A group of car-body press plants moves panels from press to press by robot. Each tooling frame carries many vacuum suction cups, which wear out and are changed by hand between shifts. The group buys them by yearly tender and needs a cup that grips oily, sloping or bent panels at slightly different heights. Metal must never touch the panel.

The cup slides into holders already on the frames. They take a square plate 31.8 mm wide and 4.7 mm thick, in a slot 4.8 mm high, above a neck 25 mm across and 10 mm long. Vacuum comes through the slot's plain roof, on the centre line. The neck must accept a 22 mm spanner.

The maker has a toolroom, sheet-metal work, welding, plastics and rubber presses, milling and turning, and regular suppliers of castings, extrusions, sintered parts, springs, seals and coatings.

| Need | Target or limit |
|---|---|
| Working load, hanging, oiled panel, -0.6 bar | 12.5 kg with a factor of 2 |
| Pull-off, dry flat sheet, -0.6 bar | 246 N |
| Side load, dry flat sheet, -0.6 bar | 225 N |
| Deepest vacuum, without collapse | -0.85 bar |
| Height difference taken up | at least 18 mm |
| Panel slope | up to 8 degrees |
| Panel bent one way | down to 100 mm radius |
| Air bore | 8 mm |
| Free height, with plate and seal | at most 65 mm |
| Clear circle, cup in use | at most 95 mm |
| Mass | at most 95 g |
| Temperature | 5 to 60 °C |
| Volume | 5,000 a year |
| Price | at most 28 euros |

The designer's answer:

**What one cup has to hold**

A 12.5 kg share of a panel weighs 123 N, so a factor of two asks for 245 N. At -0.6 bar, 246 N needs 246 / 0.06 = 4,100 mm² of working area, a circle 72 mm across. A cup sealing at 72 mm would have nothing in hand, because its skirt presses on the sheet and carries part of the atmosphere's force. Oil takes more: I expect an edge of 81.5 mm to hold only about 225 N on well-oiled sheet, a factor of 1.8. I put the sealing edge at 86 mm, which encloses 5,809 mm² and gives 349 N before these losses. The rim is 87.5 mm across, which leaves 7.5 mm for the lip to spread inside the 95 mm circle. I call the size 85.

**Taking up height without a plunger**

A flat cup is stiff sideways but cannot take up 18 mm. It would need a spring plunger above it, which costs mass and price. Bellows do the job in the rubber itself. Two and a half folds would give more travel, but one more fold of this shape adds about 19 mm and takes the height from 55 to 74 mm, over the limit. One and a half folds remain.

An 8 degree slope uses 86 × tan 8° = 12.1 mm of travel across the lip. A sheet of 100 mm radius falls away by 9.7 mm at the lip's edge. Both lie within a stroke of 22 mm.

**Folds that close, stay round and open again**

There is no motor. The atmosphere pushes the sheet and skirt up, and the rubber springs back when the line is vented. Two cones, 2.3 mm thick above and 2.5 mm below, hinge at the collar, the fold and the waist.

Deep vacuum tries to buckle the outer fold out of round. A steel ring inside it would prevent that, but it is one more insert to load for every cup. The price decides against it. I fill the fold with rubber instead: an inner radius of 8.5 mm makes it 6.8 mm thick at its 63 mm diameter.

A hollow metal stem, 25 mm across, reaches down inside the bellows. Six rubber pads under its end stop the sheet at 22 mm, so metal never meets the panel. The gaps between the pads are 4.5 mm wide and 2 mm deep, together 54 mm² against 50 mm² for the 8 mm bore, so the stop does not choke the air. When the folds are closed, the 35 mm waist surrounds the rubber-covered stem with 4 mm of room each side, and the stem then takes side load.

**A skirt that does not turn into a cone**

If the pull draws the skirt into a cone, the lip slides inward and the working area shrinks. The skirt is therefore deep, with a nearly flat sole 3.1 mm above the lip plane at the waist and 1.2 mm at its outer edge. Twelve ribs and a raised ring on top keep it from rolling under when the panel pushes sideways.

**Gripping through oil**

The rim is a thin lip, 0.75 mm wide at its edge. A groove behind it lets it flex and brings vacuum right up to it. Five ring channels in the sole take up oil, and twelve half-round radial channels lead oil and air to the middle. The ring channels also core out the thick skirt, leaving about 2 mm of rubber above them.

Silicone suits neither mineral oil nor panels that will be painted. FKM resists oil at far higher temperatures, but its compound costs several times as much, and 60 °C does not need it. The price aim and the oil together settle on NBR, at 65 Shore A.

**The piece that meets the holder**

The plate's weak point is its root under the seal groove, where 2.45 mm is left. A side load of 225 N at the lip, 49.5 mm below the plate, makes 11.1 N m. Across the 30.8 mm between the plate's chamfers that is 362 N at one edge, 4.4 mm out from a spanner flat. Counting only a strip as wide as the flat, 11.9 mm, the bending stress is about 135 MPa. Damp glass-filled nylon breaks at roughly that. Aluminium 6061-T6 yields at about 240 MPa, which covers a single pull. Over very many swings it endures only about 95 MPa, and the flat's sharp root adds a notch. Its fatigue life must be worked out from the robot's real side loads before release; the root may need a radius. Steel would be stronger, but the adapter's 9.6 cm³ would weigh 75 g instead of 26 g and break the mass limit.

The stem and neck are drilled out from below to 21 and 18 mm. A plain 8 mm bore would add about 14 g and use up the mass allowance.

At 5,000 a year I turn the adapter from bar, then mill the plate, flats, port and seal groove in one set-up. A die casting would need slides for the neck and the anchor groove, and its sealing face would still be machined. Tumbling breaks the edges and clear anodising protects the metal.

**Closing the joint to the roof**

The holder's roof is plain, so the seal sits in the plate. A bought 18.5 × 3 mm NBR O-ring is stretched 2.7% over a 19 mm land, which keeps it from falling out and supports it against the inward pull of the vacuum. The load draws the plate down onto the slot's ledges, so the slot's 0.1 mm of play counts against the squeeze. With the groove 2.25 mm deep, the ring has 2.35 mm of height and is squeezed by about a fifth.

**Bonding instead of clamping**

A rubber cup pushed over a nipple and clamped could be renewed alone. It also needs a clamp, another assembly step and a joint that can leak. I vulcanise the rubber straight onto the adapter's foot, which suits the price, and the bond is the seal. A groove 1.7 mm wide round the foot fills with rubber and gives a second hold by shape if the bond ages. A worn cup is thrown away with its adapter.

**Getting hooked rubber out of the mould**

The rubber is injected round the adapter. The waist is undercut from outside, so two side splits form it. The sole plate is one piece, so no parting line crosses the sealing edge. It drops first, which lets the skirt duck clear of the splits. The core that forms the chamber is 49.5 mm wide and must come out through the 35 mm waist, a stretch of 41%. Air through the core helps the hot rubber over.

**From bar to frame**

1. Turn, mill, tumble and anodise the adapter.
2. Blast and prime its foot.
3. Mould and cure the rubber onto it, then trim the flash.
4. Press in the O-ring from above.
5. Leak-test every cup, and pull-test samples.

There are no cables, and air arrives through the holder, so no hose has to be undone. Chamfers lead the plate into the slot when the fitter changes a cup.

**Check against the brief**

- Working load on oil: to be tested. Scaled by area from the smaller edge, I expect 225 × (86 / 81.5)² = 250 N on well-oiled sheet against the 245 N needed. That is only 2% in hand, and a soft batch at 60 Shore A could fall just short. If it does, the skirt must be stiffened or the hardness range narrowed.
- Pull-off, dry: to be tested, with a soft batch too. The smaller edge would give about 250 N, so I expect 250 × (86 / 81.5)² = 278 N, 13% in hand.
- Side load, dry: to be tested. I expect about 330 N, but the panel may shift some 12 mm at 225 N. Light oil, at a friction of 0.5, could cut the hold to about 175 N, and well-oiled sheet, at 0.15, to about 50 N. An oiled panel could then slide off as the robot swings it, so the data sheet gives the side hold on oiled sheet as the limit for the robot's acceleration. That hold is still to be measured, before release, and the plants have yet to say whether their robots can keep to it.
- Deepest vacuum: to be tested. Soft rubber is again the risk, as the fold may buckle; it would then need more rubber or the steel ring.
- Height difference: 22 mm to the pads. To be tested under vacuum alone, where I expect about 21 mm.
- Slope and bent sheet: the travel suffices; sealing is to be tested. The flat sole suits sheet bent one way, not tight domes.
- No metal on the panel: the pads stand 3 mm below the stem; a hard push is to be tested.
- Air bore: met, 8 mm.
- Free height: met, 55 mm with the O-ring uncompressed.
- Clear circle: 87.5 mm at rest; spread under load to be tested. I expect as much as 94.5 mm, which leaves only 0.5 mm in hand. A 12 mm side shift would carry the rim 8 to 12 mm outside the circle, depending on its spread. This stays open: I must ask the plants whether the limit holds under side load, in which case the bellows must be stiffer sideways.
- Mass: met, 85 g.
- Temperature: within the usual range of NBR, -20 to +80 °C; the pull at 60 °C, where rubber is softer, is to be tested.
- Holder and spanner: met, with the plate, neck and flats at the given sizes.
- Volume: about 20 cups a working day; the cure time is to be tested.
- Price: not costed, so the 28 euros aren't shown; machining, moulding and tool share must be added up before the tender. NBR, the solid fold and the bonded joint serve it.

design.py (build123d, millimetres) builds the pieces and their assembly, and ends with product, the parts list, where each made piece names the folder of its shop programs. Its other words: bodies: what moves as one, the first standing still; joins: how the copies of a body hold; joints: a tree, each at 0 in the pose drawn; order: each copy with the way it comes from, and how far; show: about six seconds of the product at work; stands: false if it is held, hung or bolted down; mounted: what a wall, door or bench holds; flexes: a piece that bends as the hinge; part_of: the larger machine; in_place: wound, tied or threaded where it sits; carries: the load of its use; yearly: how many are made in a year; spec: the ratings, loads, sizes and flows of such a product; turn: leaves its place by turning; tools: tool points with their payload.

FILE: design.py
"""Round bellows suction cup, size 85, 1.5 convolutions, with a square slide-in adapter."""

from math import asin, atan2, cos, degrees, hypot, radians, sqrt, tan

from build123d import *


# Adapter. Its origin is the middle of the flange's top face, which stands out of the rubber collar by its chamfer.
PLATE_W = 31.8  # mates with the 1 1/4 inch square T-slot cup holder
PLATE_T = 4.7
PLATE_CORNER = 1.5
PLATE_CHAMFER = 0.5  # leads the plate into the slot
NECK_D = 25
NECK_L = 10
NECK_FLATS = 22
NECK_FILLET = 0.3
FLANGE_D = 30
FLANGE_CHAMFER = 0.2
FLANGE_T = 1.2
ANCHOR_D = 26  # the rubber keys into this groove
ANCHOR_W = 1.7
FOOT_L = 4
STEM_D = 25  # backs the stop pads and takes side load from the waist
STEM_L = 14.5  # below the flange's top face
STEM_FILLET = 0.5
FOOT_CHAMFER = 0.3  # no sharp edge bears on the rubber
PORT_D = 9.5
PORT_SINK_D = 12.5
PORT_DEPTH = 7
BORE_D = 8  # nominal bore
MOUTH_D = 21  # stem and neck are drilled out from below in two steps
MOUTH_DEPTH = 12
HOLLOW_D = 18
HOLLOW_DEPTH = 19.5
DRILL_POINT = 140
ADAPTER_TOP = NECK_L + PLATE_T
ANCHOR_Z = -FLANGE_T - ANCHOR_W

# Face seal: metric O-ring 18.5 x 3 (ISO 3601 tolerances), stretched 2.7% on the inner wall
# and squeezed 21% by the slot's roof while the plate lies on the holder's ledges.
ORING_BORE = 18.5
ORING_CORD = 3
GROOVE_IN_D = 19
GROOVE_OUT_D = 26
GROOVE_DEPTH = 2.25  # with the plate's play in the slot it makes up the ring's gland
GROOVE_LEAD = 0.3
GROOVE_EDGE = 0.2

# Rubber body. Its origin is the adapter's; heights count up from the lip.
FLANGE_Z = 39.5
COLLAR_Z = FLANGE_Z - FLANGE_CHAMFER
COLLAR_D = 40
COLLAR_ROUND = 1
COLLAR_BLEND = 5
UPPER_ANGLE = 42
LEDGE_W = 1.3  # the upper cone flares out just before the fold
LEDGE_ANGLE = 15
LEDGE_BLEND = 2
FOLD_D = 63
FOLD_Z = 20
FOLD_H = 3.4
FOLD_ROUND = 0.8
LOWER_ANGLE = 39
WAIST_ROUND = 0.6
SKIRT_ANGLE = 24.5
RIM_D = 87.5
RIM_H = 2.5
BEAD_D = 79.9  # centre line of the raised ring
BEAD_R = 2
ROOT_BLEND = 0.2  # of ring and ribs
RIB_COUNT = 12
RIB_W = 4.2
RIB_DEPTH = 2.3  # of the section, whose foot lies in the skirt
RIB_ROUND = 1
RIB_START_D = 56  # here the ribs fade into the skirt
RIB_SUNK = 0.05  # their tops end just under the ring's crest instead of tangent to it

# Inside of the rubber body.
SEAL_D = 86  # the rim is a thin lip, which seals on this edge
LIP_ANGLE = 60  # its inner face
RELIEF_H = 1.9  # the groove behind the lip lets it flex and leads the vacuum right up to it
RELIEF_R = SEAL_D / 2 - RELIEF_H / tan(radians(LIP_ANGLE))
RELIEF_ROUND = 0.6
SOLE_D = 79.5
SOLE_Z = 3.1  # at the waist; the deep skirt resists being drawn into a cone
SOLE_R = 130  # from there the sole curves down, so the lip bears first on bent sheet too
WAIST_D = 35  # inside; it stretches by 41% over the core of the mould
WAIST_INNER_ROUND = 4
LOWER_WALL = 2.5
UPPER_WALL = 2.3
FOLD_INNER_ROUND = 8.5  # fills the fold to a stiff ring, which keeps the stretched bellows round
SKIN = 1  # rubber over the foot and the stem
SKIN_ROUND = 0.8
THROAT_D = 22
STROKE = 22  # the folds meet just before the stop pads reach the work
STOP_R = STEM_D / 2 + SKIN
PAD_COUNT = 6
PAD_GAP = 4.5  # together as open as the bore
TREAD_D = 72  # the outermost ring channel
TREAD_ROWS = 5
TREAD_PITCH = 3
CHANNEL_W = 1  # ring channels take up the oil and core the skirt out into hoops
SKIRT_WALL = 2.1  # over their round roots
DRAIN_R = 0.6  # half-round radial channels lead oil and air to the waist

TOP_Z = FLANGE_Z + ADAPTER_TOP
PLATE_TURN = -45
TILT = 10  # each way
PICK_STROKE = 13
PIVOT_Z = 29

VACUUM_BAR = 0.6
HOLDING_N = 246
LATERAL_N = 225
PAYLOAD_KG = 12.5  # half the holding force
GRAMS = 85


def slope(angle):
    return tan(radians(angle))


def height(cone, r):
    """Height at radius r of a cone, which is given as (radius, height, angle)."""
    r0, z0, angle = cone
    return z0 + (r - r0) * slope(angle)


def crossing(a, b):
    """The (radius, height) at which two cones meet."""
    r = (height(b, 0) - height(a, 0)) / (slope(a[2]) - slope(b[2]))
    return r, height(a, r)


def parallel(cone, distance):
    """The cone that lies so far above this one, square to its face."""
    r, z, angle = cone
    return r, z + distance / cos(radians(angle)), angle


def on_sole(r):
    """The (radius, height) of the sole at radius r."""
    return r, SOLE_Z - SOLE_R + sqrt(SOLE_R**2 - (r - WAIST_D / 2) ** 2)


SKIRT = (RIM_D / 2, RIM_H, -SKIRT_ANGLE)
SOLE_CENTRE = (WAIST_D / 2, SOLE_Z - SOLE_R)
LOWER_CONE = (FOLD_D / 2, FOLD_Z, LOWER_ANGLE)
LEDGE = (FOLD_D / 2, FOLD_Z + FOLD_H, -LEDGE_ANGLE)
UPPER_CONE = (FOLD_D / 2 - LEDGE_W, height(LEDGE, FOLD_D / 2 - LEDGE_W), -UPPER_ANGLE)
ROOF = (0, FLANGE_Z - FOOT_L - SKIN, 0)
LIP_PLANE = Plane.XY.offset(-FLANGE_Z)
CUP_SECTION = Plane(LIP_PLANE.origin, x_dir=(1, 0, 0), z_dir=(0, -1, 0))


def wall_section():
    """Half the section of the rubber, from corners (radius, height, rounding)."""
    lower_inside, upper_inside = parallel(LOWER_CONE, LOWER_WALL), parallel(UPPER_CONE, -UPPER_WALL)
    sole_in, sole_out = on_sole(WAIST_D / 2), on_sole(SOLE_D / 2)
    corners = [
        (RIM_D / 2, 0, 0),
        (RIM_D / 2, RIM_H, 0),
        (*crossing(SKIRT, LOWER_CONE), WAIST_ROUND),
        (FOLD_D / 2, FOLD_Z, 0),
        (FOLD_D / 2, FOLD_Z + FOLD_H, FOLD_ROUND),
        (*crossing(LEDGE, UPPER_CONE), LEDGE_BLEND),
        (COLLAR_D / 2, height(UPPER_CONE, COLLAR_D / 2), COLLAR_BLEND),
        (COLLAR_D / 2, COLLAR_Z, COLLAR_ROUND),
        (THROAT_D / 2, COLLAR_Z, 0),
        (THROAT_D / 2, STROKE, SKIN_ROUND),
        (STOP_R, STROKE, SKIN_ROUND),
        (STOP_R, height(ROOF, STOP_R), SKIN_ROUND),
        (*crossing(ROOF, upper_inside), SKIN_ROUND),
        (*crossing(upper_inside, lower_inside), FOLD_INNER_ROUND),
        (WAIST_D / 2, height(lower_inside, WAIST_D / 2), WAIST_INNER_ROUND),
        (*sole_in, 0),
        (*sole_out, 0),
        (RELIEF_R, RELIEF_H, RELIEF_ROUND),
        (SEAL_D / 2, 0, 0),
    ]
    with BuildSketch() as section:
        Polygon(*[(r, z) for r, z, _ in corners], align=None)
        for r, z, rounding in corners:
            if rounding:
                fillet(section.vertices().sort_by_distance((r, z, 0))[0], rounding)

        # Hollow sole, rounded into the waist
        with BuildLine():
            RadiusArc(sole_in, sole_out, SOLE_R)
            Line(sole_out, sole_in)
        make_face(mode=Mode.SUBTRACT)
        fillet(section.vertices().sort_by_distance((*sole_in, 0))[0], RELIEF_ROUND)

        # Raised ring, blended into the skirt
        bead = Vector(BEAD_D / 2, height(SKIRT, BEAD_D / 2))
        with Locations(bead):
            Circle(BEAD_R)
        roots = [bead + Vector(side * BEAD_R, 0).rotate(Axis.Z, -SKIRT_ANGLE) for side in (-1, 1)]
        fillet([section.vertices().sort_by_distance(root)[0] for root in roots], ROOT_BLEND)
    return section.sketch


def skirt_rib():
    """One rib along +X: its top runs from the skirt to the crest of the raised ring."""
    start_r, bead_r = RIB_START_D / 2, BEAD_D / 2
    run, fall = bead_r - start_r, height(SKIRT, start_r) - height(SKIRT, bead_r)
    wedge = asin((BEAD_R - RIB_SUNK) / hypot(run, fall))
    way = Vector(1, 0, -tan(atan2(fall, run) - wedge))
    start = Plane((start_r, 0, height(SKIRT, start_r) - FLANGE_Z), x_dir=(0, 1, 0), z_dir=way)
    with BuildPart() as rib:
        with BuildSketch(start.offset(-RIB_ROUND)) as section:
            Rectangle(RIB_W, RIB_DEPTH, align=(Align.CENTER, Align.MAX))
            fillet(section.vertices().group_by(Axis.Y)[-1], RIB_ROUND)
        extrude(amount=RIB_ROUND + hypot(run, fall) * cos(wedge))
    return rib.part


def drain():
    """One radial channel along +X: it follows the sole from the waist into the groove behind the lip."""
    end_r = RELIEF_R - RELIEF_ROUND / 2
    centre = CUP_SECTION.from_local_coords(SOLE_CENTRE)
    with BuildPart() as channel:
        with BuildSketch(Plane((WAIST_D / 2, 0, SOLE_Z - FLANGE_Z), x_dir=(0, 0, -1), z_dir=(1, 0, 0))) as mouth:
            Circle(DRAIN_R)
        revolve(axis=Axis(centre, (0, 1, 0)), revolution_arc=degrees(asin((end_r - WAIST_D / 2) / SOLE_R)))
        extrude(mouth.sketch, amount=-DRAIN_R)
    return channel.part


def on_skirt(edge):
    """Whether the edge lies in the skirt's upper face."""
    return all(abs(p.Z + FLANGE_Z - height(SKIRT, hypot(p.X, p.Y))) < 0.01 for p in edge.positions([0.1, 0.5, 0.9]))


def rims(builder, *circles):
    """The round edges at each (diameter, z)."""
    edges = builder.edges().filter_by(GeomType.CIRCLE)
    return [edges.sort_by_distance((0, d / 2, z))[0] for d, z in circles]


def make_adapter():
    with BuildPart() as adapter:
        # Slide-in plate
        with BuildSketch(Plane.XY.offset(NECK_L)) as plate:
            Rectangle(PLATE_W, PLATE_W)
            chamfer(plate.vertices(), PLATE_CORNER)
        extrude(amount=PLATE_T)
        chamfer(adapter.edges().filter_by(Plane.XY), PLATE_CHAMFER)

        # Neck, foot and stem
        for diameter, length in ((NECK_D, NECK_L), (FLANGE_D, -FOOT_L), (STEM_D, -STEM_L)):
            with BuildSketch():
                Circle(diameter / 2)
            extrude(amount=length)
        fillet(rims(adapter, (NECK_D, 0), (NECK_D, NECK_L)), NECK_FILLET)
        fillet(rims(adapter, (STEM_D, -FOOT_L)), STEM_FILLET)
        chamfer(rims(adapter, (FLANGE_D, 0)), FLANGE_CHAMFER)

        # Anchor groove
        with BuildSketch(Plane.XY.offset(ANCHOR_Z)):
            Circle(FLANGE_D / 2)
            Circle(ANCHOR_D / 2, mode=Mode.SUBTRACT)
        extrude(amount=ANCHOR_W, mode=Mode.SUBTRACT)

        # Spanner flats; the cutter leaves their roots sharp
        with BuildSketch():
            with PolarLocations(NECK_FLATS / 2, 2):
                Rectangle(NECK_D / 2, NECK_D, align=(Align.MIN, Align.CENTER))
        extrude(amount=NECK_L, mode=Mode.SUBTRACT)

        # Countersunk vacuum port, which steps down to the bore and opens into the hollow
        port_z, hollow_z, mouth_z = ADAPTER_TOP - PORT_DEPTH, HOLLOW_DEPTH - STEM_L, MOUTH_DEPTH - STEM_L
        with BuildSketch(Plane.XZ):
            Polygon(
                (0, -STEM_L),
                (MOUTH_D / 2, -STEM_L),
                (MOUTH_D / 2, mouth_z),
                (HOLLOW_D / 2, mouth_z + (MOUTH_D - HOLLOW_D) / 2 / slope(DRILL_POINT / 2)),
                (HOLLOW_D / 2, hollow_z),
                (BORE_D / 2, hollow_z + (HOLLOW_D - BORE_D) / 2 / slope(DRILL_POINT / 2)),
                (BORE_D / 2, port_z - (PORT_D - BORE_D) / 2 / slope(DRILL_POINT / 2)),
                (PORT_D / 2, port_z),
                (PORT_D / 2, ADAPTER_TOP - (PORT_SINK_D - PORT_D) / 2),
                (PORT_SINK_D / 2, ADAPTER_TOP),
                (0, ADAPTER_TOP),
                align=None,
            )
        revolve(axis=Axis.Z, mode=Mode.SUBTRACT)

        # O-ring groove with a lead-in on its inner land and a broken outer edge; milled in full circles instead of face-turned
        with BuildSketch(Plane.XY.offset(ADAPTER_TOP)):
            Circle(GROOVE_OUT_D / 2)
            Circle(GROOVE_IN_D / 2, mode=Mode.SUBTRACT)
        extrude(amount=-GROOVE_DEPTH, mode=Mode.SUBTRACT)
        chamfer(rims(adapter, (GROOVE_IN_D, ADAPTER_TOP)), GROOVE_LEAD)
        chamfer(rims(adapter, (GROOVE_OUT_D, ADAPTER_TOP)), GROOVE_EDGE)

        # Broken edges inside the cup
        buried = (FLANGE_D, -FLANGE_T), (FLANGE_D, ANCHOR_Z), (FLANGE_D, -FOOT_L), (STEM_D, -STEM_L)
        chamfer(rims(adapter, *buried), FOOT_CHAMFER)
    return adapter.part


def rubber_body():
    """The rubber as the mould shapes it, without the room that the adapter takes."""
    wall, rib, channel = wall_section(), skirt_rib(), drain()
    with BuildPart() as body:
        # Lip, skirt, folds, collar and centre stop
        revolve(CUP_SECTION * wall, axis=Axis.Z)

        # Ribs, blended into the skirt
        with PolarLocations(0, RIB_COUNT):
            add(rib)
        fillet(body.edges().filter_by(GeomType.CIRCLE, reverse=True).filter_by(on_skirt), ROOT_BLEND)

        # Tread for oiled sheet: ring channels, and a radial one under each rib
        with BuildSketch(CUP_SECTION):
            for row in range(TREAD_ROWS):
                r = TREAD_D / 2 - row * TREAD_PITCH
                with Locations((r, 0)):
                    SlotOverall(2 * height(parallel(SKIRT, -SKIRT_WALL), r), CHANNEL_W, rotation=90)
        revolve(axis=Axis.Z, mode=Mode.SUBTRACT)
        with PolarLocations(0, RIB_COUNT):
            add(channel, mode=Mode.SUBTRACT)

        # Air gaps between the stop pads
        with BuildSketch(LIP_PLANE.offset(STROKE)):
            with PolarLocations(0, PAD_COUNT):
                Rectangle(STOP_R + SKIN_ROUND, PAD_GAP, align=(Align.MIN, Align.CENTER))
        extrude(amount=FLANGE_Z - STEM_L - SKIN - STROKE, mode=Mode.SUBTRACT)
    return body.part


def make_bellows():
    body, insert = rubber_body(), make_adapter()
    with BuildPart() as bellows:
        add(body)
        add(insert, mode=Mode.SUBTRACT)
    return bellows.part


def make_o_ring():
    # Drawn at its free size, 0.25 into the land on which it is stretched
    with BuildPart() as ring:
        Torus((ORING_BORE + ORING_CORD) / 2, ORING_CORD / 2)
    return ring.part


if __name__ == "__main__":
    flange = Location((0, 0, FLANGE_Z), (0, 0, PLATE_TURN))
    assembly = Compound(children=[
        flange * make_bellows(),  # Bellows-1
        flange * make_adapter(),  # Adapter-1
        Location((0, 0, TOP_Z - GROOVE_DEPTH + ORING_CORD / 2)) * make_o_ring(),  # O-ring-1
    ])

product = {
    "name": "Bellows suction cup 85 with square slide-in adapter",
    "yearly": 5000,
    "pieces": {
        "Bellows": {"folder": "bellows", "material": "rubber NBR", "finish": "black rubber"},
        "Adapter": {"folder": "adapter", "material": "aluminium 6061-T6", "finish": "aluminium"},
        "O-ring": {"bought": f"ORING {ORING_BORE}x{ORING_CORD}", "material": "rubber NBR", "finish": "black rubber"},
    },
    "bodies": {"adapter": ["Adapter-1", "O-ring-1"], "lip": ["Bellows-1"]},
    "joins": [["Bellows-1", "Adapter-1", "overmould"], ["O-ring-1", "Adapter-1", "press"]],
    # The folds are guide, seal and return spring at once. Vacuum closes them; the cup has no drive of its own.
    # The lip tilts about every level axis, less as the folds close, and bends to curved sheet
    "joints": [{
        "name": "bellows", "type": "turn-slide", "on": "adapter", "moves": "lip", "flexes": "Bellows-1",
        "at": [0, 0, PIVOT_Z], "axis": [0, 0, 1], "about": [0, 1, 0],
        "range": {"slide": [0, STROKE], "turn": [-TILT, TILT]},
    }],
    "tools": [{"on": "Bellows-1", "at": [0, 0, 0], "payload_kg": PAYLOAD_KG}],
    "order": [
        {"put": ["Adapter-1"]},
        {"put": ["Bellows-1"], "in_place": "poured"},
        {"put": ["O-ring-1"], "from": [0, 0, 1], "travel": 10},
    ],
    # The lip finds the panel's slope, vacuum draws it up and holds it, and venting lets it go.
    "show": [
        {"move": {"bellows.turn": TILT}, "seconds": 0.8},
        {"move": {"bellows.turn": -TILT}, "seconds": 1.4},
        {"move": {"bellows.turn": 0}, "seconds": 0.8},
        {"move": {"bellows.slide": PICK_STROKE}, "seconds": 1.2},
        {"move": {"bellows.slide": PICK_STROKE}, "seconds": 0.6},
        {"move": {"bellows.slide": 0}, "seconds": 1.2},
    ],
    "stands": False,
    "mounted": ["Adapter-1"],
    "part_of": "vacuum tooling of a sheet-handling robot",
    "carries": [{"on": ["Bellows-1"], "newtons": HOLDING_N}],
    "spec": {
        "size": [RIM_D, RIM_D, TOP_Z - GROOVE_DEPTH + ORING_CORD],
        "grams": GRAMS,
        "loads": [{"on": "Bellows-1", "newtons": LATERAL_N, "way": [1, 0, 0]}],
        "flows": [{"of": "air", "bar": -VACUUM_BAR, "in": [0, 0, 1], "out": [0, 0, TOP_Z - 1], "bore": BORE_D}],
    },
}
